**Kick-off: mandarin layer packer**

Citrus packhouses can't find enough people to lay mandarins in small boxes by hand. We will build an enclosed pick-and-place machine that does it a layer at a time, about 20 a year.

**Work**
- Each lift takes 48 mandarins (58 mm across, 50 mm high, 88 g) and fills one layer in four boxes. Each box gets two layers.
- Rated load on the lifting tool: 8 kg.
- 400 boxes an hour, 2,000 hours a season. After a line stop it must catch up at one layer every 6 s on average.
- No more than 3 N pressing on a fruit.
- Another fruit pattern must go in within 15 minutes per tool.

**Neighbours**
- Open boxes, 300 x 200 x 110 mm, come two abreast, long side along travel, in spaced sets of four. The box lines run straight through, belts 680 mm above the floor.
- One filler sets down finished layers from above, in our pattern. Its outlet meets us 1,050 mm above the floor. Its body fills the space over the drop point.

**Limits**
- Floor space 2.8 x 2.6 m, height 2.8 m, with everything fitted.
- Mass 1,200 kg, for the packhouse forklift.
- 400 V three-phase, 5 kW; air at 6 bar.
- Juice, dust and wet cleaning.
- Reach distances to ISO 13857, interlocks to ISO 14119.

**Money and means**
- Works cost: 45,000 euros.
- We are a small builder of packhouse machinery. There is no money for moulds or dies, and two fitters assemble each machine.

# The design

**What one layer asks**

400 boxes an hour is 100 sets of four. With two layers each, that is 200 layers an hour, or 18 s a layer. The catch-up rate of 6 s is what sizes the machine. A layer weighs 48 x 88 g = 4.2 kg, and the lifts are sized for 8 kg.

**Two heads that turn**

A single head on a shuttle is the cheapest layout. With starts and stops it needs about 1.9 s to pick, 2.6 s to place and two crossings of 1.25 s, or 7 s in all, before any box change. That misses 6 s.

Two heads on a sliding beam can pick and place together, but they need a pick station on each side of the boxes. That means a second filler, and with 704 mm between stations and 820 mm of tray travel, the two outer trays stand 3,048 mm apart. The floor allows 2,800.

So the two heads hang on a beam that turns half a circle about a central column, each 352 mm from the axis. One picks on the right while the other places on the left. The head corners sweep a radius of about 631 mm and pass 25 mm inside the door frames.

**Turning the beam**

Half a turn in 2 s at 130 degrees/s needs about 3.7 rad/s². With an estimated 13.5 kg m², that is 50 N m, and about 54 with seal drag. A turn in 1.6 s would take 72 N m and pull the fruit sideways twice as hard. A 2.39 N m servo through a 10:1 gearbox and a 30:144 tooth belt gives 2.39 x 48 x 0.92 = 105 N m. The large pulley grips the column by a taper bush, so reversing torque finds no key play there.

The column runs in a 6014 and a 6015 ball bearing with centres 230 mm apart. If a head jams on its way down, the jam takes the cylinder's pull of 990 N and the head's own 320 N. At 352 mm that is about 460 N m, or 2,000 N on each bearing. That is small beside the 6014's static rating of about 31,000 N. The cross beam beside the column is set off centre and clears it by 8 mm.

**Lifting without bruising**

The placing head goes down 310 mm for the first layer and 268 for the second; the picking head goes down 111 or 201. One common lift can't do that, so each head has its own.

Servo screws would do it, but the cost aim favours air. A 50 mm cylinder at 6 bar gives 1,178 N against about 400 N for a head with 8 kg. A 320 mm stroke would leave 10 mm for adjustment, so the stroke is 400. A proportional valve stops each lift at its taught height, and a rod lock holds it when air fails.

The cylinders stand beside the mast, where they add little inertia. The price is a push 270 mm off the head's centre. Two 25 mm guide rods take it in bushings 246 mm apart: 400 x 270 / 246 / 2 is about 220 N on each.

A head weighs 320 N, or 6.7 N a fruit if it simply rested there. A spring under each bridge carries 220 N: 2.9 N/mm x 76 mm. The remaining 100 N is 2.1 N a fruit. The head can float 50 mm, and a switch trips 2.5 mm into that.

**Holding fruit that leaks**

Mandarin skin is dimpled, so the vacuum needs flow more than depth. A 2.2 kW side-channel blower gives 50 L/s and is held to 1.7 kPa, as more would grip the fruit too hard. The relief valve's opening is 1,600 mm², for 50 L/s / (53 m/s x 0.6). The cups are bought silicone bellows, since we can't pay for a mould.

Fixed hoses would twist 400,000 times a season. Instead the column itself carries the vacuum. A strip splits its bore in two, and four lip seals form two chambers in the spindle housing. Each head then has its own valve at any angle. The column is stainless because juice gets in, and two drain valves let it out. Compressed air and 24 V come in through a rotary union on top.

**Through the funnel into four boxes**

The cups stand in four groups of 3 x 4, with the middle column staggered. An HDPE funnel with four 180 x 282 mm throats leads the fruit in, 33 mm above the box rims. The throats lie at least 4.5 mm inside the box walls. Their round corners push the eight corner fruit inward, so those fruit hang on acetal tubes with silicone sleeves that give way. Two more tubes on one head hang the same way; the other 78 are turned aluminium.

A belt brings the boxes up to two solenoid pins, and four photo-eyes confirm them.

**Fetching layers from under the filler**

The filler blocks the space above its drop point, so the fruit must come out to the heads. One tray would wait for filling. Two trays on levels 90 mm apart, clamped to opposite runs of one toothed belt, change places during the turn. Their drive gives 12 N m / 22.3 mm = 538 N; moving about 25 kg takes roughly 100 to 150 N.

**Frame and guards from tube and sheet**

A 20 mm base plate of 1,520 x 1,360 mm would weigh 325 kg. A welded frame of 60 x 60 and 80 x 60 mm tube with 4 mm wall keeps the mass down, and is sawn, drilled and welded with simple jigs. It is painted mild steel; stainless sheet is kept for the parts near fruit and juice. Laser-cut and folded sheet suits 20 machines a year, as do milled plenums and routed trays.

The box tunnels are 120 mm high inside. ISO 13857 asks 850 mm of reach for such an opening, and the tunnel mouths lie 991 mm from the nearest cup of a head over the boxes. The shorter way, up behind the sill to the turning cups, sets the tunnels' length of 590 mm. Upper panels rise to 2,500 mm. The doors stay locked until the beam stands still.

**Cables, assembly and service**

Motor cables lie in a trough low in the frame. Most fixed sensors plug into two hubs, which share one bus cable to the cabinet. The door and dock switches and the funnel's photo-eye have leads of their own.

The fitters level the frame, slide in the conveyor, and bolt in the spindle, blower, track and funnel. The carriage is fitted out on a bench, then lowered into the spindle by an eye bolt. Pulley and belt follow from below, then union, cabinet and guards. Hatches in the lower panels give access without undoing cables.

For a new pattern, one star knob and six set screws free the plate, which slides out like a drawer.

**Check against the brief**

- 48 fruit into four boxes, and box size: met. Twelve fruit measure 172 x 275 mm in a throat of 180 x 282, and two layers 42 + 50 = 92 mm in a 110 mm box. How the second layer settles on the first is to be tested.
- 8 kg: met by the lifts, with 400 N needed of 1,000 N rated. The cups grip with 48 x 2.95 = 142 N, under twice the load's 78 N; whether they must carry all 8 kg has to be asked of the buyer.
- Rate: placing and turning take 2.6 + 2 = 4.6 s; a box change adds about 2 s every second layer (1.05 m at 0.35 m/s and 1 s to close up, less the 2 s turn). That averages 5.6 s: met for the rated 18 s, and for the 6 s to be tested with the real box lines.
- 3 N a fruit: the head presses with 2.1 N at rest when all 48 share the load; uneven fruit and the landing are to be tested. The suction's own grip would reach about 30 N at 17 kPa on a 47 mm lip, so the relief valve opens at 3 N / 1,735 mm² = 1.7 kPa. That takes three times the opening, as air enters it at 53 m/s instead of 168. Whether the grip marks the fruit is to be tested too. While a head still rests on fruit that it grips, the two add up to 2.1 + 3 = 5.1 N under the lip: missed there. The turn takes 2 s at 130 degrees/s, which pulls a fruit sideways with 3.6 m/s² (2.9 outward, 2.1 along its path): with twofold safety and a guessed friction of 0.5 that needs 2 x 0.088 x (9.8 + 3.6 / 0.5) = 3.0 N, against 4.3 N in 1.6 s. Whether this still holds leaking fruit through the turn is to be tested. The 2.95 N at 1.7 kPa leave nothing for leaks, so a slower turn has to be worked out against the 6 s. Missed in a fault that uses the whole float: (100 + 2.9 x 50) / 48 = 5.1 N. The lifts make the last 50 mm at 100 mm/s, so that even a layer forgotten in the box, 42 mm higher, stops them within (3 x 48 - 100) / 2.9 = 15 mm of float. With 2.5 mm to the switch and 3 to brake at 1.5 m/s², about 90 ms are left for switch and valve to answer; that is to be tested.
- Pattern change in 15 minutes: to be tested, with the tray's four screws counted in.
- Box line at 680 mm: met, with the belt's top at 638 + 40 + 2 = 680. Filler at 1,050 mm: met by the hood's mouth, but the trays lie 161 and 251 mm below it, the second turned half round. Whether the filler can serve both is still to be settled with its maker.
- Size: met, 2,488 x 2,544 x 2,500 mm over handles and tunnels, of 2,800 x 2,600 x 2,800.
- Mass: estimated at 850 kg; a sum of the pieces comes nearer 950. Either is under 1,200, to be weighed.
- Supply: motor ratings and controls add up to about 3.8 kW. With losses that comes near 5 kW, so it is to be measured. Air at 6 bar: met, with 1,178 N for a lift's 400.
- Season life: the lips slide about 45 km a season on hard-chromed lands, with grease. To be tested, as are juice, dust and wet cleaning.
- ISO 13857: the box tunnels keep the distance to cups over the boxes. A hand reaching up behind the sill can meet the turning cups after about 860 mm (592 in the tunnel, 72 under the sill and 198 up); tunnels 120 mm shorter would leave about 740. The 860 is only 10 over the 850, so it is to be measured before release. The ISO 14119 interlocks are to be validated.
- Cost: not costed; parts and fitters' hours must be priced against the 45,000 euros. Air lifts, painted tube and bought cups serve it.

Weak spots: an empty cup can leak 3 L/s (95 mm² x 53 m/s x 0.6). About sixteen missed fruit would use up the blower's flow, but the other fruit have little grip to lose long before that. The off-centre lifts load the bushings, whose life over about 180 km a season is to be worked out. The 18 tubes on sleeves swing outward during the turn, pulled by up to 2.9 m/s² (2.27² x 0.571 m); how far is to be tested. The seals need regular greasing.

**Grip and weight together, too hard on the fruit**

The 5.1 N under the lip holds up the release. When the suction comes on and lets go, against the moment when the lift takes the head's weight, has to be worked out with real fruit. The model that follows has no such timing.

design.py (build123d, millimetres) builds the pieces and their assembly, and ends with product, the parts list, where each made piece names the folder of its shop programs. Its other words: bodies: what moves as one, the first standing still; joins: how the copies of a body hold; joints: a tree, each at 0 in the pose drawn; stops: copies that meet at the end of a range; couples: gears, screws, belts and cables; springs: their two ends; cables: drawn only; order: each copy with the way it comes from, and how far; show: about six seconds of the product at work; yearly: how many are made in a year; spec: the ratings, loads, sizes and flows of such a product; turn: leaves its place by turning; drives: what moves each axis; tools: tool points with their payload; unit: two parts of one bought reducer or screw. Part 1 of 5:

FILE: design.py
"""Rotary twin-head layer packer: two suction heads on a turning beam lift 48 mandarins from a tray and set them into four boxes."""

import math

from build123d import *


# Frame
TUBE, DEEP, WALL, TUBE_R = 60, 80, 4, 6
IN_X, IN_Y = 700, 620
POST_X, POST_Y = IN_X + TUBE / 2, IN_Y + TUBE / 2
OUT_X, OUT_Y = IN_X + TUBE, IN_Y + TUBE
SILL_Z, WINDOW_Z, HEADER_Z = 920, 1110, 1866
DECK_Z = SILL_Z - DEEP
BASE_Z, DRIVE_Z, TRACK_Z, TOP_Z = 100, 500, 700, 2330
DRIVE_BEAM_Y, BLOWER_BEAM_Y = (-440, 240), (-80, 80)
CENTRE_X, BEARER_X, BEARER_L = 78, (-670, -75), 1310
GATE_Y, CHEEK_BOLT, CHEEK_FACE_BOLT, CHEEK_FACE_Z = 350, 90, 46, 999
SPARE_HOLE, CENTRE_HOLE_Y, SILL_HOLE_Y = 8, -340, -73
HEADER_PLUG, HEADER_PLUG_D = (682, TUBE / 2, -12), 20
SILL_CABLE_X, SILL_CLIP_Y = -746, (-38, 110)
STUB_L, STUB_Y = IN_Y - GATE_Y, (IN_Y + GATE_Y) / 2
FOOT_PLATE_T = 12
DUCT_W, DUCT_H, DUCT_PORT_Z, DUCT_SCREWS = 112, 128, 1790, ((-232, 1822), (605, 1852))
THIN, SHEET, STOUT = 2, 3, 4
LOWER_Z, LEFT_Z, UPPER_Z = (165, 835), (165, 775), (1950, 2500)  # so high that no arm reaches over to the bridges, ISO 13857
LOWER_SCREW_Z, UPPER_SCREW_Z = (210, 730), (1990, TOP_Z - TUBE / 2)
SIDE_PANE_Y, SIDE_PANE_Z, SIDE_PANE_EDGE = (380, 650), (790, 1926), (50, 20)
ROOF_W, ROOF_SCREW, ROOF_CABLES_Y, ROOF_CABLE_Z = 180, 50, (-45, 0, 45), TOP_Z + 60
TROUGH_Y, TROUGH_W, ENTRY_Z = 330, 130, 280

# Guards
HATCH, HATCH_LAP, HATCH_SCREW = (520, 400), 24, (272, 140)
HATCH_AT = {"front": (200, 540), "rear": (-200, 540), "left": (200, 540), "right": (-200, 430)}
SKIN, TUNNEL_L, TUNNEL_H, TUNNEL_SKIRT, TUNNEL_FLANGE, TUNNEL_SCREW_H = 1.5, 590, 120, 30, 30, (-10, 95)  # 860 of reach to the turning cups, ISO 13857
HOOD_WALL_Y, HOOD_WING_Y, HOOD_SCREW_X, PAN_SCREW_X = 302, 560, (800, 1090, 1380), (800, 1380)
HOOD_SWITCH, TUNNEL_SWITCH, HOOD_CABLE_Y = (925, -250), 560, 370

# Doors and window
STILE, STILE_WALL, STILE_R, STILE_PLUG_T = 20, 2, 3, 10
DOOR_W, DOOR_H, DOOR_GAP, DOOR_Y = 694, 940, 2.5, 666
DOOR_X, DOOR_Z = DOOR_GAP + DOOR_W / 2, SILL_Z + DOOR_GAP + DOOR_H / 2
PIVOT_X, PIVOT_D, PIVOT_L, PIVOT_BUSH_D, PIVOT_BUSH_L = DOOR_GAP + DOOR_W - STILE / 2, 10, 90, 14, 12
DOOR_SWING = 108
WINDOW_W, WINDOW_H = 2 * IN_Y, HEADER_Z - WINDOW_Z
PANE_T, PANE_R, PANE_SEAT, PANE_PLAY, PANE_HOLE = 6, 5, 2, 2, 7.5
TAB, TAB_T, TAB_L, HANDLE_PITCH, HANDLE_IN = 38, 6, 144, 124, 4
CATCH_X, CATCH_Z, CATCH_PLATE_W, CATCH_PLATE_Z, DOOR_SWITCH_Z = 158, 1850, 412, (1763, 1926), 1779
CATCH_L, DOOR_SWITCH_L = DOOR_Y - STILE / 2 - IN_Y, 42
LOCK, LOCK_X, LOCK_SCREW, TONGUE_T, TONGUE_W, TONGUE_L = (104, 36, 30), 92, (-15, 40), 2.5, 14, 30
STATION_SCREW, STATION_CABLE_Z = 30, 812

# Turn drive
PLATE_X, PLATE_T, PLATE_SCREW_X = (-90, 195), 20, (-60, 50, 160)
GUARD_W, GUARD_SCREW = 390, 150
SPINDLE_Z, SPINDLE_D, SPINDLE_H, SPINDLE_PCD, SPINDLE_FLAT = DRIVE_Z + PLATE_T, 150, 250, 130, 66
LOWER_BEARING, UPPER_BEARING = (70, 110, 20), (75, 115, 20)  # 6014 and 6015
SEAL, MIDDLE_SEAL = (72, 100, 10), (72, 95, 10)  # DIN 3760
CHAMBER_D, SEAL_H, PORT_H, PORT_D = 97, (26, 112, 128, 214), (77, 173), 40
RIB_D, GREASE_H, GREASE_D, GREASE_L, NECK_D, NECK_L, NECK_RAMP = 84, (22, 125, 228), 3, 34, 69, 48, 6
BELT_PITCH, BELT_W, WHEEL_TEETH, PINION_TEETH, GEARBOX_RATIO = 8, 30, 144, 30, 10  # HTD 8M
WHEEL_D, PINION_D = (round(teeth * BELT_PITCH / math.pi - 1.37, 1) for teeth in (WHEEL_TEETH, PINION_TEETH))
PULLEY_Z, PULLEY_W, MOTOR_Y = DRIVE_Z - 42, 38, -340
TAPER_BUSH, TAPER_SCREW_D = (108, 101, 51), 16  # size 3020: both diameters and length
HUB_Z = PULLEY_Z + PULLEY_W - TAPER_BUSH[2]
MOTOR_PLATE_T, MOTOR_SLOT = 8, (68, 40)
GEARBOX_Z, GEARBOX_H, GEARBOX_PILOT, GEARBOX_PCD, GEARBOX_SHAFT = SPINDLE_Z + MOTOR_PLATE_T, 110, 80, 100, 22
TURN_SERVO, TRAY_MOTOR = (80, 70, 90, 19, 150), (62, 50, 70, 14, 185)  # flange, pilot, bolt circle, shaft, length
SOCKETS = (50, 15)  # power and encoder, from the back of a servo
JACK, JACK_Y, JACK_SCREW, JACK_H = (50, 20, 25), -250, 16, 13.5
VALVE_W, VALVE_L, VALVE_BORE, VALVE_SCREW, GALLERY_L, CORE_SEAT = 70, 60, 36, 27, 154, 10
MANIFOLD_Y, MANIFOLD_Z, MANIFOLD_H = SPINDLE_FLAT + VALVE_L + VALVE_W / 2, SPINDLE_Z + sum(PORT_H) / 2, 166
BLOWER_X, BLOWER_BOLT, BLOWER_PORT, MOUNT_H, FILTER_L = 520, 125, (-60, -170, 51), 25, 180
BLOWER_Z = BASE_Z + TUBE + MOUNT_H

# Carriage
BEAM_L, BEAM_H, BEAM_D, BEAM_LIP, BEAM_Y, BEAM_Z = 1040, 300, 50, 20, -45, 1572
BEAM_TOP = BEAM_Z + BEAM_H / 2
OPENING, OPENING_X = (350, 150, 58), 250
CYLINDER_X, CYLINDER_W, CYLINDER_L, STROKE = 82, 64, 626, 400
CYLINDER_BOLT, CYLINDER_BOSS, ROD_OUT, ROD_THREAD = 46.5 / 2, 40, 37, 32  # ISO 15552, bore 50
CYLINDER_PORTS, TRANSDUCER_X, TRANSDUCER_T, TRANSDUCER_H = (-60, -140, -608), (10, 20), 8, (-588, -160)
MAST, MAST_TOP, MAST_CAP_T, MAST_FOOT_T, MAST_PLATE_T = 70, 2270, 10, 5, 10
MAST_Z = BEAM_TOP - CYLINDER_L
COLUMN_D, COLUMN_BORE, COLUMN_Z, PLUG_THREAD, PLUG_L, PLUG_ROOM = 80, 56, HUB_Z + 8, 58, 32, 28
PLUG_FLANGE, PLUG_LOCK, DRAIN_Y, DRAIN_D = 90, 39, 15, 10
DIVIDER_W, DIVIDER_TONGUE, EDGE_SEAL, EDGE_SQUEEZE, PAD_T, PAD_SQUEEZE = 50, 20, (10, 7), 0.8, 4, 1.4
COLUMN_L = MAST_Z - MAST_FOOT_T - COLUMN_Z
PINION_KEY, PINION_KEY_R, TRAY_KEY, TRAY_KEY_R = (6, 6, 32), 7.5, (5, 5, 25), 4  # DIN 6885 keys
BRANCH_Z, BRANCH_SEAT, BRANCH_R, BRANCH_Y, BRANCH_TOP = 1048, 29, 90, 130, 1205
CAM_D, CAM_BORE, CAM_H, HOME_MARK = 96, COLUMN_D + 0.4, 50, 15
TOP_PLATE_T, TOP_PLATE_SCREW = 6, 100
FLANGE_Y = BEAM_Y - BEAM_D / 2
BLOCK_W, BLOCK_L, BLOCK_H, BLOCK_BACK, BLOCK_SCREW, BLOCK_RISE = 62, 46, -BEAM_Y, 25, 25, 123
BLOCK_WAIST, BLOCK_FOOT = 42, 14
BUSHING = (25, 35, 40)  # KH2540 ball bushing
SWITCH_D, SWITCH_L, SWITCH_GAP = 12, 65, 2
BRACKET_W, BRACKET_REACH, BRACKET_SCREW, BRACKET_H = 60, 38, 18, 40
HOME_X = CAM_D / 2 + 4
ISLAND_Z, ISLAND_SCREW = 2000, 70
UNION_SCREW = 56

# Lifts
HEAD_X, HEAD_UP, DROP_B, PICK_DROP, PLACE_DROP = 352, 1394, 196, 111, 310
ROD_D, ROD_X, ROD_SEAT, ROD_TAP = 25, 130, 8, 30
ROD_FOOT, ROD_FOOT_SCREW, ROD_FOOT_SINK, BUFFER_H = (40, 236, 22), 104, 9, 10
STUD_D, STUD_FOOT_D, STUD_PLAY, FLOAT, TARGET_D, TARGET_T = 16, 32, 2, 50, 78, 5
SPRING_D, SPRING_WIRE, SPRING_COILS, SPRING_L, SPRING_FREE, SPRING_POCKET = 44, 4, 12, 74, 150, (46, 16)  # 2.9 N/mm, 220 N
CAP_D, CAP_T, FLOAT_SWITCH_X = 30, 5, 33
BRIDGE_W, BRIDGE_T, BRIDGE_END = 60, 25, 30
STUD_BASE = SPRING_L - SPRING_POCKET[1]
BRIDGE_H = BEAM_TOP + ROD_OUT + STROKE + TARGET_T + STUD_BASE - HEAD_UP
STUD_X = CYLINDER_X - HEAD_X
ROD_L = BRIDGE_H - ROD_FOOT[2] + 2 * ROD_SEAT
VANE_X, VANE_W, VANE_LIP, VANE_LOW, VANE_SCREW = 163, 46, 24, 26, 10

# Heads
HEAD_W, HEAD_L, HEAD_R, HEAD_EDGE = 440, 580, 30, 4
PLENUM_H, SEAM, PATTERN_T = 30, 0.5, 8
HEAD_T = PLENUM_H + SEAM + PATTERN_T
CAVITY, CAVITY_H, RIB, INLET_RIB = (392, 536, 12), 25, (26, 240, 12), (56, 16, 7)
GASKET, GASKET_W, GASKET_T, GASKET_GROOVE = (420, 554, 20), 7, 6, (8, 3.7)  # squeezed 30%, and 38% under vacuum
O_RING_D, O_RING_CORD, O_RING_GROOVE = 55, 3, (4, 2.3)  # squeezed 23%
RAIL_L, RAIL_SCREW, RAIL_OUT, RAIL_MOUTH = 400, (204, 140), 4, 42
LIP_SCREW_X, LIP_SCREW_Y = 210, (-170, 0, 170)  # under the gasket
KEY_PIN, KEY_PIN_D, KEY_NOTCH = (80, 285.5), 4, 8
CLAMP_W, CLAMP_PIN, CLAMP_DROP = 104, 31, 16
HOSE_D, HOSE_BORE, HOSE_Y, CUFF_L = 62, 50, 145, 40
ARCH_R, ARCH, SPIRAL_D, SPIRAL_PITCH = 193, {"A": (164, 1517), "B": (181, 1437)}, 5, 14
SPIGOT_FLANGE, SPIGOT_T, SPIGOT_BORE, SPIGOT_SCREW = 90, 5, 44, (18, 33)
GROUP_X, GROUP_Y, COLUMN_PITCH, ROW_PITCH = 101, 148.5, 57, 62
STEM_D, STEM_BORE, STEM_L, STEM_THREAD, STEM_THREAD_L = 18, 11, 253, 16, PATTERN_T
SWING_D, SLEEVE_D, SLEEVE_WALL, SLEEVE_L, NIPPLE_L, SWING_PIVOT, SWING_RINGS = 22, 24, 3.5, 46, 24, 25, (22, 36, 48)
GATHER, LEANS_B = 4, (3.5, 0, 2, 0)
CUP_D, CUP_H, CUP_NECK = 47, 68, 18
FRUIT_D, FRUIT_H = 58, 50

# Placing station
FUNNEL, FUNNEL_Z = (426, 606, 95), 918
POCKET, POCKET_X = (198, 288, 38), 103
THROAT, THROAT_PUSH, THROAT_DROPS = (180, 282, 55), 5.6, (150, 193)  # inside the box's walls all round; its corners push the corner fruit in
FUNNEL_SCREW_X, FUNNEL_SCREW_Z = (-196, 0, 196), (862, 903)
WING_L, WING_FOOT, KNOB_X, KNOB_Y = 760, 38, (-715, BEARER_X[1]), 327
APRON_Y, APRON_SCREW_Y, APRON_Z, APRON_H, APRON_EAR, APRON_SEAM_X = 342, (320, 296), 819, 36, 58, -404
FUNNEL_EYE_Y = -60
CONVEYOR_W, CONVEYOR_L, CONVEYOR_H, CONVEYOR_FOOT = 444, 1350, 230, 20
DRUM_D, DRUM_Y, DRUM_Z, BAND_T, BAND_W = 80, 600, 638, 2, 420
DRUM_SHAFT, DRUM_FLATS, DRUM_END, DRUM_GLAND = 20, 14, 12, 20
SHAFT_PLATE_Y, SHAFT_PLATE_H, SHAFT_PLATE_T, SHAFT_BOLT = (505, 625), 60, 8, (530, 17)
LUG, LUG_SCREW, LUG_BOLT_H, LUG_GAP, TAKE_UP = (36, 12, 14), 11, 6, 12, 10
LUG_Y = LUG_GAP + LUG[1] / 2 - SHAFT_PLATE_Y[0]
BAND_Z = DRUM_Z + DRUM_D / 2 + BAND_T
BED_L, BED_SCREW_Y, BED_SCREW_Z = 960, (-380, 380), BAND_Z - 24
NIP_Y, NIP_EAR, NIP_SCREW_Y, NIP_SCREW_Z, NIP_Z = 626.5, (27, 60), 662, (BAND_Z - 22, BAND_Z - 48), BAND_Z - 1  # 4 from the belt
GUIDE, GUIDE_Z, GUIDE_SCREW_Y, GUIDE_TAPER = (20, 1300, 30), BAND_Z + 30, (-520, 0, 520), (18, 100)
BOX, BELT_EYE_Y, BELT_EYE_Z = (200, 300, 110), (-280, 250), BAND_Z + 8
STOP_D, STOP_STROKE, STOP_REACH, STOP_L, STOP_SCREW = 12, 20, 41, 63, 24
STOP_Y = BOX[1] + STOP_D / 2

# Picking station
TRAY, TRAY_R, TRAY_OUT = (426, 590, 18), 10, 366
TRAY_STROKE, SEAT_D, SEAT_EDGE, TRAY_SCREW, TRAY_SINK, TRAY_SINK_D = 820, 36, 2, (196, 200), 8, 19
FILL_X = HEAD_X + TRAY_STROKE
TRACK_Y, TRACK_TOP, TRACK_FLANGE, TRACK_NUT_Y = 300, 895, 38, 318
TRACK_FOOT, TRACK_BOLT_Y = 68, 284
TRACK_OUT = TRACK_Y + TRACK_FLANGE
WEB_Y = TRACK_OUT - STOUT
TRACK_X = (CENTRE_X + TUBE / 2, FILL_X + HEAD_X - CENTRE_X - TUBE / 2)
TABLE_T, TABLE_L, TABLE_Z = 6, 641, (865, 775)
LEVELS = [z + TABLE_T / 2 for z in TABLE_Z]
RUNNER, RUNNER_GROOVE, RUNNER_END, RUNNER_SCREW_X = (20, 22), (7, 6.6), 18, [202 + 195 * k for k in range(7)]
END_T, END_H, END_SCREW, END_BOLT_Y, END_BOLT_Z = 15, 120, 40, 250, 862
BUMPER_H, BUMPER_Y = 15, 200
OVERRUN = HEAD_X - TRAY[0] / 2 - TRACK_X[0] - END_T - BUMPER_H
TRAY_PITCH, TRAY_TEETH, TRAY_BELT_W, TRAY_BELT_T = 5, 28, 15, 1.7  # HTD 5M
TRAY_PULLEY_D, TRAY_PULLEY_W, TRAY_PULLEY_HUB = round(TRAY_TEETH * TRAY_PITCH / math.pi - 1.14, 1), 21, (34, 8)
TRAY_PULLEY_X, TRAY_BELT_Y, TRAY_BELT_Z = (272, 1252), -313, sum(LEVELS) / 2
GRIP, GRIP_SCREW, GRIP_BLOCK_L, GRIP_REBATE, GRIP_BLOCK_SCREW = (42, 34, 8), (12.5, 11), 60, (18, 10), (22, 9)
GRIP_BLOCK_H = TABLE_Z[0] - TRAY_BELT_Z - TRAY_PULLEY_D / 2 - TRAY_BELT_T
TIE_X, TIE_L, TIE_Z, TIE_T, TIE_RIBS, TIE_SCREWS, TIE_SCREW_Z = 423, 322, (709, 764), 6, (-130, -86, 86, 130), (-108, 0, 108), 745
FASCIA_X, FASCIA_H, FASCIA_SCREW, TRIM_OUT = (137, 585), 64, 180, 6
FASCIA_PAIRS, FASCIA_PITCH, FASCIA_PAIR = 8, 57, 32
TRACK_CAP_X, TRACK_CAP_SCREW = (590, 756), (-45, 45)
EYE_Z, EYE_BAR_W, STRIP, STRIP_SCREW = 930, 44, (174, 32, 6), 60

# Control cabinet
CABINET, CABINET_D, CABINET_WALL, CABINET_Y, CABINET_Z = 1000, 250, 1.5, -125, 1415
CABINET_BOLTS, CABINET_BOLT_Z, ANGLE_H, ANGLE_END = (-378, 0, 378), (931, 1880), 118, 395
BACKPLATE, BACKPLATE_H, BACKPLATE_SCREW = 860, 20, 400
MOUTH, GUTTER_H, LID_IN, LID_OUT, LID_SWING = CABINET - 50, 14, CABINET_D + 18, CABINET_D + 20, 120
HINGE, HINGE_Y, LATCHES = (-CABINET / 2 - 8, CABINET_D + 6), (-350, 350), ((450, -350), (450, 350))
DIN_Y, DIN_L, DRIVES_Y, DRIVE_EAR = 220, 760, -130, 92
SERVO_DRIVE_X, INVERTER_X = (-330, -230), (-90, 70)
SCREEN, SCREEN_Y, SCREEN_SCREW = (200, 150), 100, 112
GLAND_D, GLAND_H, FLOOR_GLANDS = 20, 130, [-440 + 45 * k for k in range(9)] + [350, 400]
ROOF_GLANDS, BACK_GLAND, SIDE_GLAND = (-125, -80), (-472, -280), 400
ISOLATOR_X, ISOLATOR_HUB, ISOLATOR_SCREW = 310, 30, 25
LOUVRE, LOUVRES = 176, ((-160, -340), (-160, 360))
GROMMET_D, EARTH_L, EARTH_X, EARTH_Y, LID_EARTH = 16, 12, 280, -250, (-330, -100)
AIR_SET_Z, AIR_SET_PLUG, HUB_X, HUB_SCREW = 1500, 18, (300, -HEAD_X), 70

CLEAR = {5: 5.5, 6: 6.6, 8: 9, 10: 11}  # ISO 273 medium clearance holes
VENT, LEAD_IN, SLIP, TIGHT = 4.5, 0.5, 0.04, 0.05
WELD_NUT, WELD_HOLE = {6: (18.5, 10, 7), 8: (22.5, 13, 10)}, {6: 7, 8: 9}  # ISO 21670: flange, flats and height, and the hole in the sheet
NUT_HOLE, NUT_GRIP = {5: 7, 6: 9, 8: 11}, {5: SHEET, 6: WALL, 8: WALL}  # blind rivet nuts
SUNK_HEAD = 2.24  # ISO 10642, in diameters
X, Y, Z = Vector(1, 0, 0), Vector(0, 1, 0), Vector(0, 0, 1)
ON_BASE = (Align.CENTER, Align.CENTER, Align.MIN)
BOTH = (-1, 1)


# Features that many pieces share


def at(point, way=Z, across=None):
    """A place whose z points along way."""
    return Plane(origin=point, x_dir=across, z_dir=way).location


def corners(x, y, *z):
    return [(i * x, k * y, *z) for i in BOTH for k in BOTH]


def bolt_circle(d, *z):
    """Four places on the diagonals."""
    return corners(d / math.sqrt(8), d / math.sqrt(8), *z)


def middle(span):
    return sum(span) / 2


def length(span):
    return span[1] - span[0]


def block(x, y, z, mode=Mode.ADD):
    """A box; each size is a span, or a width about the origin."""
    spans = [sorted(s) if isinstance(s, tuple) else (-s / 2, s / 2) for s in (x, y, z)]
    with Locations(tuple(map(middle, spans))):
        Box(*map(length, spans), mode=mode)


def boss(d, points, way, height, mode=Mode.ADD):
    with Locations(*[at(p, way) for p in points]):
        Cylinder(d / 2, height, align=ON_BASE, mode=mode)


def drill(d, points, way, depth):
    boss(d, points, way, depth, Mode.SUBTRACT)


def countersink(d, points, way, depth=None):
    """A 90 degree cone, d across at the face."""
    depth = depth or d / 2 - 1
    with Locations(*[at(p, way) for p in points]):
        Cone(d / 2, d / 2 - depth, depth, align=ON_BASE, mode=Mode.SUBTRACT)


def seat(d, points, way, depth):
    """A bore with a lead-in."""
    drill(d, points, way, depth)
    countersink(d + 2 * LEAD_IN, points, way, 2 * LEAD_IN)


def pad(w, h, r, z, points=((0, 0),), mode=Mode.ADD, plane=Plane.XY):
    """Rounded rectangles, extruded over the span z."""
    with BuildSketch(plane.offset(z[0])) as outline:
        with Locations(*points):
            RectangleRounded(w, h, r)
    extrude(outline.sketch, length(z), mode=mode)


def slots(d, travel, z, points, plane=Plane.XY):
    """Round-ended slots along the plane's x, cut over the span z."""
    with BuildSketch(plane.offset(z[0])) as outline:
        with Locations(*points):
            SlotCenterToCenter(travel, d)
    extrude(outline.sketch, length(z), mode=Mode.SUBTRACT)


def turned(*profile):
    """A body of revolution about z from (diameter, z) pairs."""
    with BuildSketch(Plane.XZ) as half:
        Polygon(*[(d / 2, z) for d, z in profile], align=None)
    revolve(half.sketch, Axis.Z)


def ring(bore, d, z):
    turned((bore, z[0]), (d, z[0]), (d, z[1]), (bore, z[1]))


def folded(plane, line, t, span):
    """Sheet of thickness t that lies left of the line, with square bends of inside radius t, over a span along the plane's normal."""
    near = [Vector(p) for p in line]
    ways = [(b - a).normalized() for a, b in zip(near, near[1:])]
    lefts = [Vector(-w.Y, w.X) * t for w in ways]
    far = [near[0] + lefts[0], *(p + a + b for p, a, b in zip(near[1:], lefts, lefts[1:])), near[-1] + lefts[-1]]
    span = span if isinstance(span, tuple) else (-span / 2, span / 2)
    with BuildSketch(plane.offset(span[0])) as section:
        Polygon(*near, *far[::-1], align=None)
        for k, (a, b) in enumerate(zip(ways, ways[1:]), 1):
            outside, inside = (near[k], far[k]) if a.cross(b).Z > 0 else (far[k], near[k])
            fillet(section.vertices().sort_by_distance(inside)[0], t)
            fillet(section.vertices().sort_by_distance(outside)[0], 2 * t)
    extrude(section.sketch, length(span), dir=plane.z_dir)


def tube(plane, long, high=TUBE, wide=TUBE, wall=WALL, r=TUBE_R):
    """Hollow section about the origin, with a vent for welding."""
    with BuildSketch(plane.offset(-long / 2)) as section:
        RectangleRounded(wide, high, r)
        RectangleRounded(wide - 2 * wall, high - 2 * wall, r - wall, mode=Mode.SUBTRACT)
    extrude(section.sketch, long)
    drill(VENT, [plane.from_local_coords((0, -high / 2, long / 2 - 100))], plane.y_dir, wall)


def band(circles, t, width, plane=Plane.XY):
    """An endless belt round two wheels, each (place along x, diameter)."""
    (a, da), (b, db) = circles
    lean = math.asin((da - db) / 2 / (b - a))
    with BuildSketch(plane.offset(-width / 2)) as loop:
        for grow, mode in ((t, Mode.ADD), (0, Mode.SUBTRACT)):
            ra, rb = da / 2 + grow, db / 2 + grow
            p, q = (a + ra * math.sin(lean), ra * math.cos(lean)), (b + rb * math.sin(lean), rb * math.cos(lean))
            with BuildLine():
                ThreePointArc(p, (a - ra, 0), (p[0], -p[1]))
                Line((p[0], -p[1]), (q[0], -q[1]))
                ThreePointArc((q[0], -q[1]), (b + rb, 0), q)
                Line(q, p)
            make_face(mode=mode)
    extrude(loop.sketch, width, dir=plane.z_dir)


LANES = [side * GROUP_X + k * COLUMN_PITCH for side in BOTH for k in (-1, 0, 1)]
PATTERN = [(x, side * GROUP_Y + (row - (1.25 if abs(x) == GROUP_X else 1.75)) * ROW_PITCH) for side in BOTH for row in range(4) for x in LANES]
END_ROW = GROUP_Y + 1.75 * ROW_PITCH
SWINGING = {"B": [(x, y) for x, y in PATTERN if y in (-END_ROW, 2 * GROUP_Y - END_ROW)]}
SWINGING["A"] = SWINGING["B"] + [(x, y) for x, y in PATTERN if y == END_ROW]
SIDE_PANE_SCREWS = corners(length(SIDE_PANE_Y) / 2 - SIDE_PANE_EDGE[0], length(SIDE_PANE_Z) / 2 - SIDE_PANE_EDGE[1])
SIDE_PANE_SCREW_Y = (SIDE_PANE_Y[0] + SIDE_PANE_EDGE[0], SIDE_PANE_Y[1] - SIDE_PANE_EDGE[0])
GRIP_BLOCK_SCREWS = [(k * GRIP_BLOCK_SCREW[0], GRIP_BLOCK_SCREW[1]) for k in BOTH]
TUNNEL_SCREWS = [(k * (CONVEYOR_W + TUNNEL_FLANGE + 2 * SKIN) / 2, h) for k in BOTH for h in TUNNEL_SCREW_H]
GATE_CABLES_Y = [back - TRACK_OUT - TRAY_MOTOR[4] for back in SOCKETS] + [HOOD_CABLE_Y]


def tab_places(w, h):
    """Where the corner tabs of a glazed frame have their holes."""
    return w / 2 - STILE - TAB / 2, h / 2 - STILE - TAB / 2


DOOR_TAB, WINDOW_TAB = tab_places(DOOR_W, DOOR_H), tab_places(WINDOW_W, WINDOW_H)
DOOR_HOLES = corners(*DOOR_TAB)
HANDLE_HOLES = [(HANDLE_IN - DOOR_TAB[0], k * HANDLE_PITCH / 2) for k in BOTH]
WINDOW_HOLES = corners(*WINDOW_TAB) + corners(HANDLE_PITCH / 2, WINDOW_TAB[1])
LOCK_Z, TONGUE_X = DOOR_Z + DOOR_TAB[1], (TAB - 2 - TONGUE_T) / 2


def track_nuts(side, top_screws):
    start = TRACK_X[0]
    tops = top_screws + [middle(TRACK_CAP_X) + x for x in TRACK_CAP_SCREW] + list(HOOD_SCREW_X)
    return [(8, [(TIE_X + x - start, 0, TIE_SCREW_Z - TRACK_Z) for x in TIE_SCREWS], Y * -side),
            (6, [(x - start, side * (TRACK_NUT_Y - WEB_Y), TRACK_TOP - TRACK_Z) for x in tops], Z),
            (6, [(x - start, side * (TRACK_BOLT_Y - WEB_Y), 0) for x in PAN_SCREW_X], -Z)]


DRIVE_SCREWS = [(x, DRIVES_Y + k * DRIVE_EAR) for x in SERVO_DRIVE_X + INVERTER_X for k in BOTH]
DIN_SCREWS = [(k * (DIN_L / 2 - 10), DIN_Y) for k in BOTH]

RIVET_NUTS = {  # in walls thinner than the screw: thread, places, and the way the face looks
    "Post": [(6, [way * TUBE / 2 + Z * (z - middle((BASE_Z, TOP_Z))) for z in LOWER_SCREW_Z + UPPER_SCREW_Z], way) for way in (X, Y)],
    "Top rail": [(6, [(0, k * ROOF_SCREW, TUBE / 2) for k in BOTH], Z)],
    "Sill": [(6, [(k * STATION_SCREW, -TUBE / 2, 0) for k in BOTH], -Y)],
    "Header": [(6, [(k * CATCH_X, TUBE / 2, 0) for k in BOTH], Y)],
    "Cabinet header": [(8, [(-TUBE / 2, CABINET_Y + y, CABINET_BOLT_Z[1] - HEADER_Z - DEEP / 2) for y in CABINET_BOLTS], -X),
                       (6, [(-TUBE / 2, y, 0) for y in SIDE_PANE_SCREW_Y], -X)],
    "Cabinet sill": [(8, [(KNOB_X[0] + POST_X, k * KNOB_Y, TUBE / 2) for k in BOTH], Z), (6, [(-TUBE / 2, y, 0) for y in SIDE_PANE_SCREW_Y], -X)],
    "Sill stub": [(8, [(0, k * CHEEK_BOLT, DEEP / 2) for k in BOTH], Z)],
    "Centre beam": [(6, [(HOME_X + BRACKET_REACH - CENTRE_X, k * BRACKET_SCREW, DEEP / 2) for k in BOTH], Z),
                    (8, [(TUBE / 2, k * END_BOLT_Y, END_BOLT_Z - DECK_Z - DEEP / 2) for k in BOTH], X)],
    "Bearer": [(8, [(0, k * KNOB_Y, TUBE / 2) for k in BOTH], Z), (6, [(0, FUNNEL_EYE_Y + k * STATION_SCREW, TUBE / 2) for k in BOTH], Z),
               (6, [(TUBE / 2, k * y, APRON_Z - DECK_Z + TUBE / 2) for y in APRON_SCREW_Y for k in BOTH], X)],
    "Track beam": [(8, [(0, k * TRACK_BOLT_Y, TUBE / 2) for k in BOTH], Z)],
    "Drive beam": [(8, [(x, 0, TUBE / 2) for x in (*PLATE_SCREW_X, *(-HEAD_X + k * (CONVEYOR_W / 2 + CONVEYOR_FOOT) for k in BOTH))], Z),
                   (6, [(k * GUARD_SCREW, 0, -TUBE / 2) for k in BOTH], -Z), (6, [(x + k * HUB_SCREW, TUBE / 2, 0) for x in HUB_X for k in BOTH], Y)],
    "Blower beam": [(8, [(BLOWER_X + k * BLOWER_BOLT, 0, TUBE / 2) for k in BOTH], Z)],
    "Mast": [(6, [(0, MAST / 2, ISLAND_Z - middle((MAST_Z, MAST_TOP)) + k * ISLAND_SCREW) for k in BOTH], Y)],
    "Beam": [(8, [(k * TOP_PLATE_SCREW, -BEAM_D / 2, BEAM_H / 2) for k in BOTH], Z),
             (6, [(side * VANE_X + k * BRACKET_SCREW, -BEAM_D / 2, BEAM_H / 2) for side in BOTH for k in BOTH], Z)],
    "Front track side": track_nuts(-1, [middle(FASCIA_X) + k * FASCIA_SCREW for k in BOTH]),
    "Rear track side": track_nuts(1, [HEAD_X + k * STRIP_SCREW for k in BOTH]),
    "Slider bed": [(5, [(k * CONVEYOR_W / 2, y, BED_SCREW_Z - BAND_Z + BAND_T) for y in BED_SCREW_Y], X * k) for k in BOTH],
    "Nip guard": [(5, [(k * CONVEYOR_W / 2, NIP_SCREW_Y - NIP_Y, z - NIP_Z) for z in NIP_SCREW_Z], X * k) for k in BOTH],
    "Backplate": [(5, [(x, y, SHEET) for x, y in DRIVE_SCREWS + DIN_SCREWS], Z)],
}


def nut_seats(piece):
    for d, points, out in RIVET_NUTS[piece]:
        seat(NUT_HOLE[d], points, -out, NUT_GRIP[d])


# Frame


def make_post():
    with BuildPart() as post:
        tube(Plane.XY, TOP_Z - BASE_Z)
        nut_seats("Post")
    return post.part


def make_foot_plate():
    with BuildPart() as plate:
        pad(TUBE, TUBE, TUBE_R, (0, FOOT_PLATE_T))
        Hole(20 / 2)
    return plate.part


def make_long_rail():
    with BuildPart() as rail:
        tube(Plane.YZ, 2 * IN_X)
    return rail.part


def make_side_rail():
    with BuildPart() as rail:
        tube(Plane.XZ, 2 * IN_Y)
    return rail.part


def make_top_rail():
    with BuildPart() as rail:
        tube(Plane.XZ, 2 * IN_Y)
        nut_seats("Top rail")
    return rail.part


def make_sill():
    with BuildPart() as sill:
        tube(Plane.YZ, 2 * IN_X, DEEP)
        drill(PIVOT_BUSH_D, [(k * PIVOT_X, POST_Y - DOOR_Y, DEEP / 2) for k in BOTH], -Z, DEEP)
        nut_seats("Sill")
    return sill.part


def make_header():
    with BuildPart() as header:
        tube(Plane.YZ, 2 * IN_X, DEEP)
        drill(PIVOT_BUSH_D, [(k * PIVOT_X, POST_Y - DOOR_Y, DEEP / 2) for k in BOTH], -Z, DEEP)
        drill(HEADER_PLUG_D, [HEADER_PLUG], -Y, WALL)
        nut_seats("Header")
    return header.part


def make_window_header():
    with BuildPart() as header:
        tube(Plane.XZ, 2 * IN_Y, DEEP)
    return header.part


def make_cabinet_header():
    with BuildPart() as header:
        tube(Plane.XZ, 2 * IN_Y, DEEP)
        nut_seats("Cabinet header")
    return header.part


def make_cabinet_sill():
    with BuildPart() as sill:
        tube(Plane.XZ, 2 * IN_Y)
        drill(SPARE_HOLE, [(KNOB_X[0] + POST_X, SILL_HOLE_Y, TUBE / 2)], -Z, WALL)
        nut_seats("Cabinet sill")
    return sill.part


def make_sill_stub():
    with BuildPart() as stub:
        tube(Plane.XZ, STUB_L, DEEP)
        nut_seats("Sill stub")
    return stub.part


def make_centre_beam():
    with BuildPart() as beam:
        tube(Plane.XZ, 2 * IN_Y, DEEP)
        drill(SPARE_HOLE, [(0, CENTRE_HOLE_Y, DEEP / 2)], -Z, WALL)
        nut_seats("Centre beam")
    return beam.part


def make_bearer():
    with BuildPart() as bearer:
        tube(Plane.XZ, BEARER_L)
        nut_seats("Bearer")
    return bearer.part


def make_track_beam():
    with BuildPart() as beam:
        tube(Plane.XZ, 2 * IN_Y)
        nut_seats("Track beam")
    return beam.part


def make_drive_beam():
    with BuildPart() as beam:
        tube(Plane.YZ, 2 * IN_X)
        nut_seats("Drive beam")
    return beam.part


def make_blower_beam():
    with BuildPart() as beam:
        tube(Plane.YZ, 2 * IN_X)
        nut_seats("Blower beam")
    return beam.part


def make_duct():
    with BuildPart() as duct:
        folded(Plane.XZ, [(0, -DUCT_H), (DUCT_W, -DUCT_H), (DUCT_W, 0), (TUBE - 20, 0)], THIN, 2 * IN_Y)
        drill(CLEAR[6], [(DUCT_W, y, z - HEADER_Z) for y, z in DUCT_SCREWS], -X, THIN)
    return duct.part


def make_cabinet_angle():
    with BuildPart() as angle:
        folded(Plane.XZ, [(0, ANGLE_H), (0, 0), (26, 0)], SHEET, (-ANGLE_END, IN_Y))
        drill(CLEAR[8], [(0, CABINET_Y + y, CABINET_BOLT_Z[0] - DECK_Z) for y in CABINET_BOLTS], X, SHEET)
    return angle.part


def make_cable_trough():
    with BuildPart() as trough:
        folded(Plane.YZ, [(-TROUGH_W / 2, 35), (-TROUGH_W / 2, 0), (TROUGH_W / 2, 0), (TROUGH_W / 2, 35)], THIN, 2 * POST_X)
    return trough.part


def make_cheek():
    with BuildPart() as cheek:
        folded(Plane.XZ, [(-24, 0), (TUBE / 2, 0), (TUBE / 2, WINDOW_Z - TUBE - SILL_Z - 2)], SHEET, STUB_L - 12)
        drill(CLEAR[8], [(0, k * CHEEK_BOLT, 0) for k in BOTH], Z, SHEET)
        drill(CLEAR[8], [(TUBE / 2, k * CHEEK_FACE_BOLT, CHEEK_FACE_Z - SILL_Z) for k in BOTH], -X, SHEET)
    return cheek.part


def make_roof_channel():
    with BuildPart() as channel:
        folded(Plane.YZ, [(-ROOF_W / 2, 40), (-ROOF_W / 2, 0), (ROOF_W / 2, 0), (ROOF_W / 2, 40)], SHEET, 2 * OUT_X)
        pad(78, 2 * UNION_SCREW + 22, 15, (0, SHEET), mode=Mode.SUBTRACT)
        drill(CLEAR[6], corners(POST_X, ROOF_SCREW, 0), Z, SHEET)
        drill(CLEAR[8], [(k * UNION_SCREW, 0, 0) for k in BOTH], Z, SHEET)
    return channel.part


def panel(half, span, screw_z):
    """A guard between two posts: x across, y up from its lower edge, z outward from the posts' faces."""
    high = length(span)
    folded(Plane.YZ, [(high, -18), (high, THIN), (0, THIN), (0, -18)], THIN, 2 * half - TUBE)
    pad(2 * (half + TUBE - TUBE_R), high - 16, 5, (0, THIN), [(0, high / 2)])
    drill(PANE_HOLE, [(k * (half + TUBE / 2), z - span[0], 0) for k in BOTH for z in screw_z], Z, THIN)


def hatch_screws(wall):
    across, z = HATCH_AT[wall]
    return [(across + x, z + y - LOWER_Z[0], 0) for x, y in corners(*HATCH_SCREW)]


def tunnel_screws(across):
    return [(across + x, BAND_Z + y - LOWER_Z[0], 0) for x, y in TUNNEL_SCREWS]


def hatchway(wall):
    """The way in for service, so that a panel that cables pass stays on."""
    across, z = HATCH_AT[wall]
    pad(*HATCH, 10, (0, THIN), [(across, z - LOWER_Z[0])], Mode.SUBTRACT)
    drill(WELD_HOLE[6], hatch_screws(wall), Z, THIN)


def make_front_panel():
    with BuildPart() as guard:
        panel(IN_X, LOWER_Z, LOWER_SCREW_Z)
        hatchway("front")
        pad(CONVEYOR_W, TUNNEL_H + 10, 10, (0, THIN), [(-HEAD_X, BAND_Z + TUNNEL_H / 2 - 5 - LOWER_Z[0])], Mode.SUBTRACT)  # way for the boxes
        drill(WELD_HOLE[6], tunnel_screws(-HEAD_X), Z, THIN)
        drill(GROMMET_D, [(0, STATION_CABLE_Z - LOWER_Z[0], 0)], Z, THIN)
    return guard.part


def make_rear_panel():
    front = make_front_panel()
    with BuildPart() as guard:
        mirror(front, Plane.YZ)
    return guard.part


def make_left_panel():
    with BuildPart() as guard:
        panel(IN_Y, LEFT_Z, LOWER_SCREW_Z)
        hatchway("left")
        pad(TROUGH_W + 10, 40, 10, (0, THIN), [(-TROUGH_Y, ENTRY_Z - LEFT_Z[0])], Mode.SUBTRACT)
    return guard.part


def make_right_panel():
    with BuildPart() as guard:
        panel(IN_Y, LOWER_Z, LOWER_SCREW_Z)
        hatchway("right")
        block(2 * GATE_Y, (TRACK_Z - 10 - LOWER_Z[0], length(LOWER_Z)), TUBE, Mode.SUBTRACT)
        drill(GROMMET_D, [(y, STATION_CABLE_Z - LOWER_Z[0], 0) for y in GATE_CABLES_Y], Z, THIN)
    return guard.part


def make_upper_panel():
    with BuildPart() as guard:
        panel(IN_X, UPPER_Z, UPPER_SCREW_Z)
    return guard.part


def make_upper_side_panel():
    with BuildPart() as guard:
        panel(IN_Y, UPPER_Z, UPPER_SCREW_Z)
        drill(GROMMET_D, [(y, ROOF_CABLE_Z - UPPER_Z[0], 0) for y in ROOF_CABLES_Y], Z, THIN)  # for the union's leads; a panel serves either side
    return guard.part


def make_hatch():
    with BuildPart() as hatch:
        pad(HATCH[0] + 2 * HATCH_LAP, HATCH[1] + 2 * HATCH_LAP, 10, (0, THIN))
        drill(PANE_HOLE, corners(*HATCH_SCREW, 0), Z, THIN)
    return hatch.part


def make_tunnel():  # stands over the end of a box line; the origin is on the panel, level with the belt
    half, root = CONVEYOR_W / 2, 4
    with BuildPart() as tunnel:
        folded(Plane.XZ, [(half, root), (half, 0), (half + TUNNEL_FLANGE, 0)], SKIN, (4 * SKIN - TUNNEL_H, TUNNEL_SKIRT))
        mirror(about=Plane.YZ)
        folded(Plane.XY, [(-half, -TUNNEL_SKIRT), (-half, TUNNEL_H), (half, TUNNEL_H), (half, -TUNNEL_SKIRT)], SKIN, (root, TUNNEL_L))
        drill(PANE_HOLE, [(x, y, 0) for x, y in TUNNEL_SCREWS], Z, SKIN)
        drill(CLEAR[6], [(0, TUNNEL_H, TUNNEL_SWITCH)], Y, SKIN)
    return tunnel.part


HOOD_H, HOOD_L = WINDOW_Z - TUBE - TRACK_TOP, TRACK_X[1] - OUT_X


def make_hood():  # covers the track outside the frame; the tray filler docks on its mouth
    roof = HOOD_H - SKIN
    with BuildPart() as hood:
        folded(Plane.YZ, [(-TRACK_OUT, 0), (-HOOD_WALL_Y, 0), (-HOOD_WALL_Y, roof), (HOOD_WALL_Y, roof), (HOOD_WALL_Y, 0), (TRACK_OUT, 0)], SKIN, (0, HOOD_L))
        pad(TRAY[0] - 36, TRAY[1] - 10, TRAY_R, (roof, HOOD_H), [(FILL_X - OUT_X, 0)], Mode.SUBTRACT)
        drill(PANE_HOLE, [(x - OUT_X, k * TRACK_NUT_Y, 0) for x in HOOD_SCREW_X for k in BOTH], Z, SKIN)
        drill(CLEAR[6], [(HOOD_SWITCH[0] - OUT_X, HOOD_SWITCH[1], roof)], Z, SKIN)
    return hood.part


def make_hood_wing():  # shuts the gap between hood and cheek
    root = HOOD_WALL_Y + SKIN
    with BuildPart() as wing:
        block(SKIN, (0, HOOD_WING_Y - root), (2 * SKIN, HOOD_H))
        fillet(wing.edges().filter_by(Axis.X).group_by(Axis.Y)[-1], 10)
        drill(CLEAR[8], [(-SKIN, STUB_Y + k * CHEEK_FACE_BOLT - root, CHEEK_FACE_Z - TRACK_TOP) for k in BOTH], X, 2 * SKIN)
    return wing.part


def make_hood_end():
    high = TRACK_TOP + HOOD_H - TRACK_Z
    with BuildPart() as end:
        pad(2 * TRACK_OUT, high, 8, (0, SKIN), [(0, high / 2)], plane=Plane.YZ)
    return end.part


def make_track_pan():  # shuts the track from below, outside the frame
    long = HOOD_L - 2 * THIN
    with BuildPart() as pan:
        pad(long, 2 * TRACK_Y, 8, (-SKIN, 0), [(-long / 2, 0)])
        drill(PANE_HOLE, [(x - TRACK_X[1], k * TRACK_BOLT_Y, 0) for x in PAN_SCREW_X for k in BOTH], -Z, SKIN)
    return pan.part


# Doors and glazing: x across, y upright, z outward


def make_door_stile():
    with BuildPart() as stile:
        tube(Plane.XZ, DOOR_H, STILE, STILE, STILE_WALL, STILE_R)
    return stile.part


def make_door_rail():
    with BuildPart() as rail:
        tube(Plane.YZ, DOOR_W - 2 * STILE, STILE, STILE, STILE_WALL, STILE_R)
    return rail.part


def make_window_stile():
    with BuildPart() as stile:
        tube(Plane.XZ, WINDOW_H, STILE, STILE, STILE_WALL, STILE_R)
    return stile.part


def make_window_rail():
    with BuildPart() as rail:
        tube(Plane.YZ, WINDOW_W - 2 * STILE, STILE, STILE, STILE_WALL, STILE_R)
    return rail.part


def make_stile_plug():
    side = STILE - 2 * STILE_WALL - 0.3
    with BuildPart() as plug:
        pad(side, side, 2, (-STILE_PLUG_T, 0))
        Hole(8 / 2)
    return plug.part


def make_corner_tab():
    with BuildPart() as tab:
        block(TAB, TAB, (-TAB_T, 0))
        fillet(tab.edges().filter_by(Axis.Z).sort_by_distance((-TAB, -TAB, 0))[0], 5)
        Hole(6 / 2)
    return tab.part


def long_tab(hole, inward=0):
    with BuildPart() as tab:
        block(TAB, TAB_L, (-TAB_T, 0))
        fillet(tab.edges().filter_by(Axis.Z).group_by(Axis.X)[0], 5)
        with Locations(*[(-inward, k * HANDLE_PITCH / 2) for k in BOTH]):
            Hole(hole / 2)
    return tab.part


def make_middle_tab():
    return long_tab(6)


def make_handle_tab():
    return long_tab(CLEAR[6], HANDLE_IN)


def pane(w, h, holes):
    with BuildPart() as sheet:
        pad(w, h, PANE_R, (0, PANE_T))
        with Locations(*holes):
            Hole(PANE_HOLE / 2)
    return sheet.part


def make_door_pane():
    return pane(DOOR_W - 2 * (STILE + PANE_PLAY), DOOR_H - 2 * (STILE + PANE_PLAY), DOOR_HOLES + corners(*HANDLE_HOLES[0]))


def make_window_pane():
    return pane(WINDOW_W - 2 * (STILE + PANE_PLAY), WINDOW_H - 2 * (STILE + PANE_PLAY), WINDOW_HOLES)


def make_side_pane():
    return pane(length(SIDE_PANE_Y), length(SIDE_PANE_Z), SIDE_PANE_SCREWS)


def make_catch_plate():
    centre = middle(CATCH_PLATE_Z)
    with BuildPart() as plate:
        pad(CATCH_PLATE_W, length(CATCH_PLATE_Z), 15, (-SHEET, 0))
        for k in BOTH:
            drill(CLEAR[6], [(k * CATCH_X, z - centre, 0) for z in (DOOR_SWITCH_Z, CATCH_Z, HEADER_Z + DEEP / 2)], -Z, SHEET)
            drill(CLEAR[5], [(k * CATCH_X + x, z - centre, 0) for z in (DOOR_SWITCH_Z, CATCH_Z) for x in (-20, 20)], -Z, SHEET)
            drill(CLEAR[5], [(k * (LOCK_X + x), LOCK_Z - centre, 0) for x in LOCK_SCREW], -Z, SHEET)
    return plate.part


PIVOT_BUSH_PROFILE = [(PIVOT_BUSH_D - 1, -PIVOT_BUSH_L), (PIVOT_BUSH_D + 0.08, 1 - PIVOT_BUSH_L), (PIVOT_BUSH_D + 0.08, 0), (STILE - 2, 0),
                      (STILE - 2, DOOR_GAP)]


def make_pivot_bush():  # the door or the pivot screw's head keeps it in
    with BuildPart() as bush:
        turned((PIVOT_D + 0.2, -PIVOT_BUSH_L), *PIVOT_BUSH_PROFILE, (PIVOT_D + 0.2, DOOR_GAP))
    return bush.part


# Turn drive and vacuum feed


def make_drive_plate():
    with BuildPart() as plate:
        pad(length(PLATE_X), length(DRIVE_BEAM_Y) + TUBE + 10, 10, (0, PLATE_T), [(middle(PLATE_X), middle(DRIVE_BEAM_Y))])
        pad(90, 112, 40, (0, PLATE_T), [(0, MOTOR_Y)], Mode.SUBTRACT)
        drill(LOWER_BEARING[1] - 10, [(0, 0, 0)], Z, PLATE_T)
        drill(CLEAR[8], bolt_circle(SPINDLE_PCD, 0) + [(x, y, 0) for x in PLATE_SCREW_X for y in DRIVE_BEAM_Y], Z, PLATE_T)
        countersink(SUNK_HEAD * 8, bolt_circle(SPINDLE_PCD, 0), Z)
        drill(8, [(x, MOTOR_Y + y, 0) for x, y in corners(*MOTOR_SLOT)], Z, PLATE_T)
        drill(6, [(k * JACK_SCREW, JACK_Y, 0) for k in BOTH], Z, PLATE_T)
    return plate.part


def make_belt_guard():
    between = length(DRIVE_BEAM_Y) - TUBE
    with BuildPart() as guard:
        folded(Plane.XZ, [(-GUARD_W / 2, TUBE), (-GUARD_W / 2, 0), (GUARD_W / 2, 0), (GUARD_W / 2, TUBE)], THIN, between - 4)
        pad(GUARD_W - 20, between + 2 * TUBE - 10, 8, (0, THIN))
        drill(PANE_HOLE, corners(GUARD_SCREW, length(DRIVE_BEAM_Y) / 2, 0), Z, THIN)
        drill(PLUG_FLANGE + 8, [(0, -middle(DRIVE_BEAM_Y), 0)], Z, THIN)
    return guard.part


def make_motor_plate():
    with BuildPart() as plate:
        with BuildSketch():
            RectangleRounded(170, 130, 8)
            Circle(GEARBOX_PILOT / 2 + 0.2, mode=Mode.SUBTRACT)
            with Locations(*corners(*MOTOR_SLOT)):
                SlotOverall(29, CLEAR[8], rotation=90, mode=Mode.SUBTRACT)
        extrude(amount=MOTOR_PLATE_T)
        drill(6, bolt_circle(GEARBOX_PCD, 0), Z, MOTOR_PLATE_T)
    return plate.part


def make_jack_block():
    with BuildPart() as jack:
        Box(*JACK, align=ON_BASE)
        drill(CLEAR[6], [(k * JACK_SCREW, 0, 0) for k in BOTH], Z, JACK[2])
        drill(8, [(0, JACK[1] / 2, JACK_H)], -Y, JACK[1])
    return jack.part


def housing_bore(bearing):
    """From an end of the housing to its middle rib: bearing seat N7, grease room, outer seal seat, chamber, middle seal seat."""
    d, wide, outer, inner = bearing[1] - 0.02, bearing[2], SEAL_H[0], SEAL_H[1]
    return [(d + 2, 0), (d, 1), (d, wide), (SEAL[1] + 2, wide), (SEAL[1] + 2, outer - 2), (SEAL[1], outer), (SEAL[1], outer + SEAL[2]),
            (CHAMBER_D, outer + SEAL[2]), (CHAMBER_D, inner - 3), (MIDDLE_SEAL[1], inner), (MIDDLE_SEAL[1], inner + SEAL[2]), (RIB_D, inner + SEAL[2])]


LOWER_BORE, UPPER_BORE = housing_bore(LOWER_BEARING), [(d, SPINDLE_H - z) for d, z in housing_bore(UPPER_BEARING)]
GREASE_WAYS = [Vector(0, -SPINDLE_D / 2, z) for z in GREASE_H]

def make_spindle_housing():  # two bearings, and between four seals a vacuum chamber for each head
    with BuildPart() as housing:
        turned((SPINDLE_D, 0), (SPINDLE_D, SPINDLE_H), *UPPER_BORE, *LOWER_BORE[::-1])
        block(SPINDLE_D, (SPINDLE_FLAT, SPINDLE_D), (PORT_H[0] - 40, PORT_H[1] + 40), Mode.SUBTRACT)
        drill(PORT_D, [(0, SPINDLE_FLAT, z) for z in PORT_H], -Y, SPINDLE_FLAT)
        drill(6, [(k * VALVE_SCREW, SPINDLE_FLAT, z) for z in PORT_H for k in BOTH], -Y, 16)
        drill(8, bolt_circle(SPINDLE_PCD, 0), Z, 22)
        drill(GREASE_D, GREASE_WAYS, Y, GREASE_L)
        drill(6, GREASE_WAYS, Y, 10)
    return housing.part


BEARING_RISE = SPINDLE_Z - COLUMN_Z
LOWER_JOURNAL, UPPER_JOURNAL = (bearing[0] - 0.03 for bearing in (LOWER_BEARING, UPPER_BEARING))  # g6: the column slides in by its weight
LAND = (BEARING_RISE + SEAL_H[0], BEARING_RISE + SEAL_H[-1] + SEAL[2] + 2)
COLUMN_FOOT = [(LOWER_JOURNAL - 3, 0), (LOWER_JOURNAL, 4), (LOWER_JOURNAL, BEARING_RISE + LOWER_BEARING[2] + 1), (SEAL[0], LAND[0])]
NECKS = [[(SEAL[0], z - NECK_L / 2 - NECK_RAMP), (NECK_D, z - NECK_L / 2), (NECK_D, z + NECK_L / 2), (SEAL[0], z + NECK_L / 2 + NECK_RAMP)]
         for z in (BEARING_RISE + h for h in PORT_H)]  # the ports lie in these, so that no lip meets their edges
COLUMN_SHOULDER = [(SEAL[0], LAND[1]), (UPPER_JOURNAL, BEARING_RISE + SPINDLE_H - UPPER_BEARING[2]), (UPPER_JOURNAL, BEARING_RISE + SPINDLE_H),
                   (COLUMN_D, BEARING_RISE + SPINDLE_H)]
DIVIDER_L = COLUMN_L - PLUG_ROOM - PAD_T + PAD_SQUEEZE


def keyway(key, r, z, mode=Mode.SUBTRACT):
    """A round-ended parallel key or its pocket, from radius r outward along x."""
    with BuildSketch(Plane.YZ.offset(r)) as outline:
        with Locations((0, z)):
            SlotOverall(key[2], key[0], rotation=90)
    extrude(outline.sketch, key[1], mode=mode)


def make_column():  # stainless; the seals run on ground and hard-chromed lands
    with BuildPart() as column:
        turned((PLUG_THREAD, 0), *COLUMN_FOOT, *NECKS[0], *NECKS[1], *COLUMN_SHOULDER, (COLUMN_D, COLUMN_L), (COLUMN_BORE, COLUMN_L), (COLUMN_BORE, PLUG_ROOM),
               (PLUG_THREAD, PLUG_ROOM))
        for k, z in zip(BOTH, PORT_H):
            drill(PORT_D, [(0, 0, BEARING_RISE + z), (0, 0, BRANCH_Z - COLUMN_Z)], Y * k, COLUMN_D)
            drill(HOSE_BORE + 0.2, [(0, k * BRANCH_SEAT, BRANCH_Z - COLUMN_Z)], Y * k, COLUMN_D)
    return column.part


def make_divider():  # parts the column's bore into two passages; it slides in from below, and its tongue keys it in the mast foot
    with BuildPart() as strip:
        block(DIVIDER_TONGUE, SHEET, (0, COLUMN_L - PLUG_ROOM + MAST_FOOT_T))
        chamfer(strip.edges().filter_by(Axis.Y).group_by(Axis.Z)[-1], 2)
        block(DIVIDER_W, SHEET, (0, DIVIDER_L))
    return strip.part


def make_divider_pad():  # seals the divider's upper edge
    with BuildPart() as disc:
        Cylinder(COLUMN_BORE / 2, PAD_T, align=ON_BASE)
        block(DIVIDER_TONGUE, SHEET, (0, PAD_T), Mode.SUBTRACT)
    return disc.part


PLUG_PROFILE = [(PLUG_THREAD - 3, PLUG_L), (PLUG_THREAD, PLUG_L - 1.5), (PLUG_THREAD, 4), (PLUG_THREAD - 3, 4), (PLUG_THREAD - 3, 0), (PLUG_FLANGE, 0),
                (PLUG_FLANGE, -10)]


def make_column_plug():  # M58 x 2, in sealant: shuts the column, and at 20 N m preloads wheel and bearings
    with BuildPart() as plug:
        turned((0, PLUG_L), *PLUG_PROFILE, (0, -10))
        drill(CLEAR[8], [(k * 18, 0, -10) for k in BOTH], Z, 8)
        drill(DRAIN_D, [(0, k * DRAIN_Y, -10) for k in BOTH], Z, PLUG_L + 10)  # M10, one under each passage
        drill(6, [(0, PLUG_LOCK, -10)], Z, 10)
    return plug.part


def make_plug_pad():  # seals on the divider's lower edge, which squeezes it by a third
    with BuildPart() as disc:
        Cylinder(COLUMN_BORE / 2, GASKET_T, align=ON_BASE)
        drill(DRAIN_D, [(0, k * DRAIN_Y, 0) for k in BOTH], Z, GASKET_T)
    return disc.part


def make_wheel_spacer():
    with BuildPart() as spacer:
        ring(LOWER_BEARING[0] + 0.2, COLUMN_D, (0, SPINDLE_Z - PULLEY_Z - PULLEY_W))
    return spacer.part


def make_cam_ring():
    with BuildPart() as cam:
        ring(CAM_BORE, CAM_D, (-CAM_H / 2, CAM_H / 2))
        drill(HOME_MARK, [(0, 0, 0)], X, CAM_D)  # home mark
        drill(6, [(0, 0, 0)], Y, CAM_D)
    return cam.part


def o_ring_groove(plane):
    wide, deep = O_RING_GROOVE
    with BuildSketch(plane) as groove:
        Circle((O_RING_D + wide) / 2)
        Circle((O_RING_D - wide) / 2, mode=Mode.SUBTRACT)
    extrude(groove.sketch, -deep, mode=Mode.SUBTRACT)


def make_manifold():
    ports = [SPINDLE_Z + z - MANIFOLD_Z for z in PORT_H]
    with BuildPart() as manifold:
        Box(VALVE_W, VALVE_W, MANIFOLD_H)
        seat(PORT_D, [(0, 0, MANIFOLD_H / 2)], -Z, CORE_SEAT)
        drill(PORT_D - 2, [(0, 0, MANIFOLD_H / 2)], -Z, GALLERY_L)
        drill(VALVE_BORE, [(0, 0, z) for z in ports], -Y, VALVE_W)
        drill(VALVE_BORE, [(0, 0, 0)], X, VALVE_W)
        drill(CLEAR[6], [(k * VALVE_SCREW, -VALVE_W / 2, z) for z in ports for k in BOTH], Y, VALVE_W)
        drill(5, [(VALVE_W / 2, y, z) for y, z in corners(*SPIGOT_SCREW)], -X, 15)
        o_ring_groove(Plane.YZ.offset(VALVE_W / 2))
    return manifold.part


# Carriage


def make_mast():
    with BuildPart() as mast:
        tube(Plane.XY, MAST_TOP - MAST_Z, MAST, MAST)
        nut_seats("Mast")
    return mast.part


def cylinder_bolts(z):
    return [(k * CYLINDER_X + x, y, z) for k in BOTH for x, y in corners(CYLINDER_BOLT, CYLINDER_BOLT)]


def make_mast_foot():
    half, wide, high = CYLINDER_X + CYLINDER_W / 2 + 4, 55, 62
    with BuildPart() as foot:
        folded(Plane.YZ, [(-wide, high), (-wide, 0), (wide, 0), (wide, high)], MAST_FOOT_T, 2 * half)
        with BuildSketch(Plane.XZ):
            Polygon((45, high), (half, 28), (half, high), align=None)
            mirror(about=Plane.YZ)
        extrude(amount=wide, both=True, mode=Mode.SUBTRACT)
        drill(CLEAR[8], cylinder_bolts(0), Z, MAST_FOOT_T)
        block(DIVIDER_TONGUE + 1, MAST_FOOT_T, (0, MAST_FOOT_T), Mode.SUBTRACT)
    return foot.part


def make_mast_plate():
    wide, waist, top, low = 124, 70, BEAM_H / 2 - 14, -BEAM_H / 2 - 60
    with BuildPart() as plate:
        with BuildSketch(Plane.XZ):
            Polygon((0, low), (wide - 25, low), (wide, low + 25), (wide, -88), (waist, -88), (waist, 88), (wide, 88), (wide, top), (0, top), align=None)
            mirror(about=Plane.YZ)
        extrude(amount=MAST_PLATE_T, dir=-Y)
    return plate.part


def make_mast_cap():
    with BuildPart() as cap:
        pad(MAST + 10, 2 * UNION_SCREW + 26, 8, (0, MAST_CAP_T))
        with GridLocations(0, 2 * UNION_SCREW, 1, 2):
            Hole(6 / 2)
        Hole(10 / 2)  # for the eye bolt by which the carriage is lifted
    return cap.part
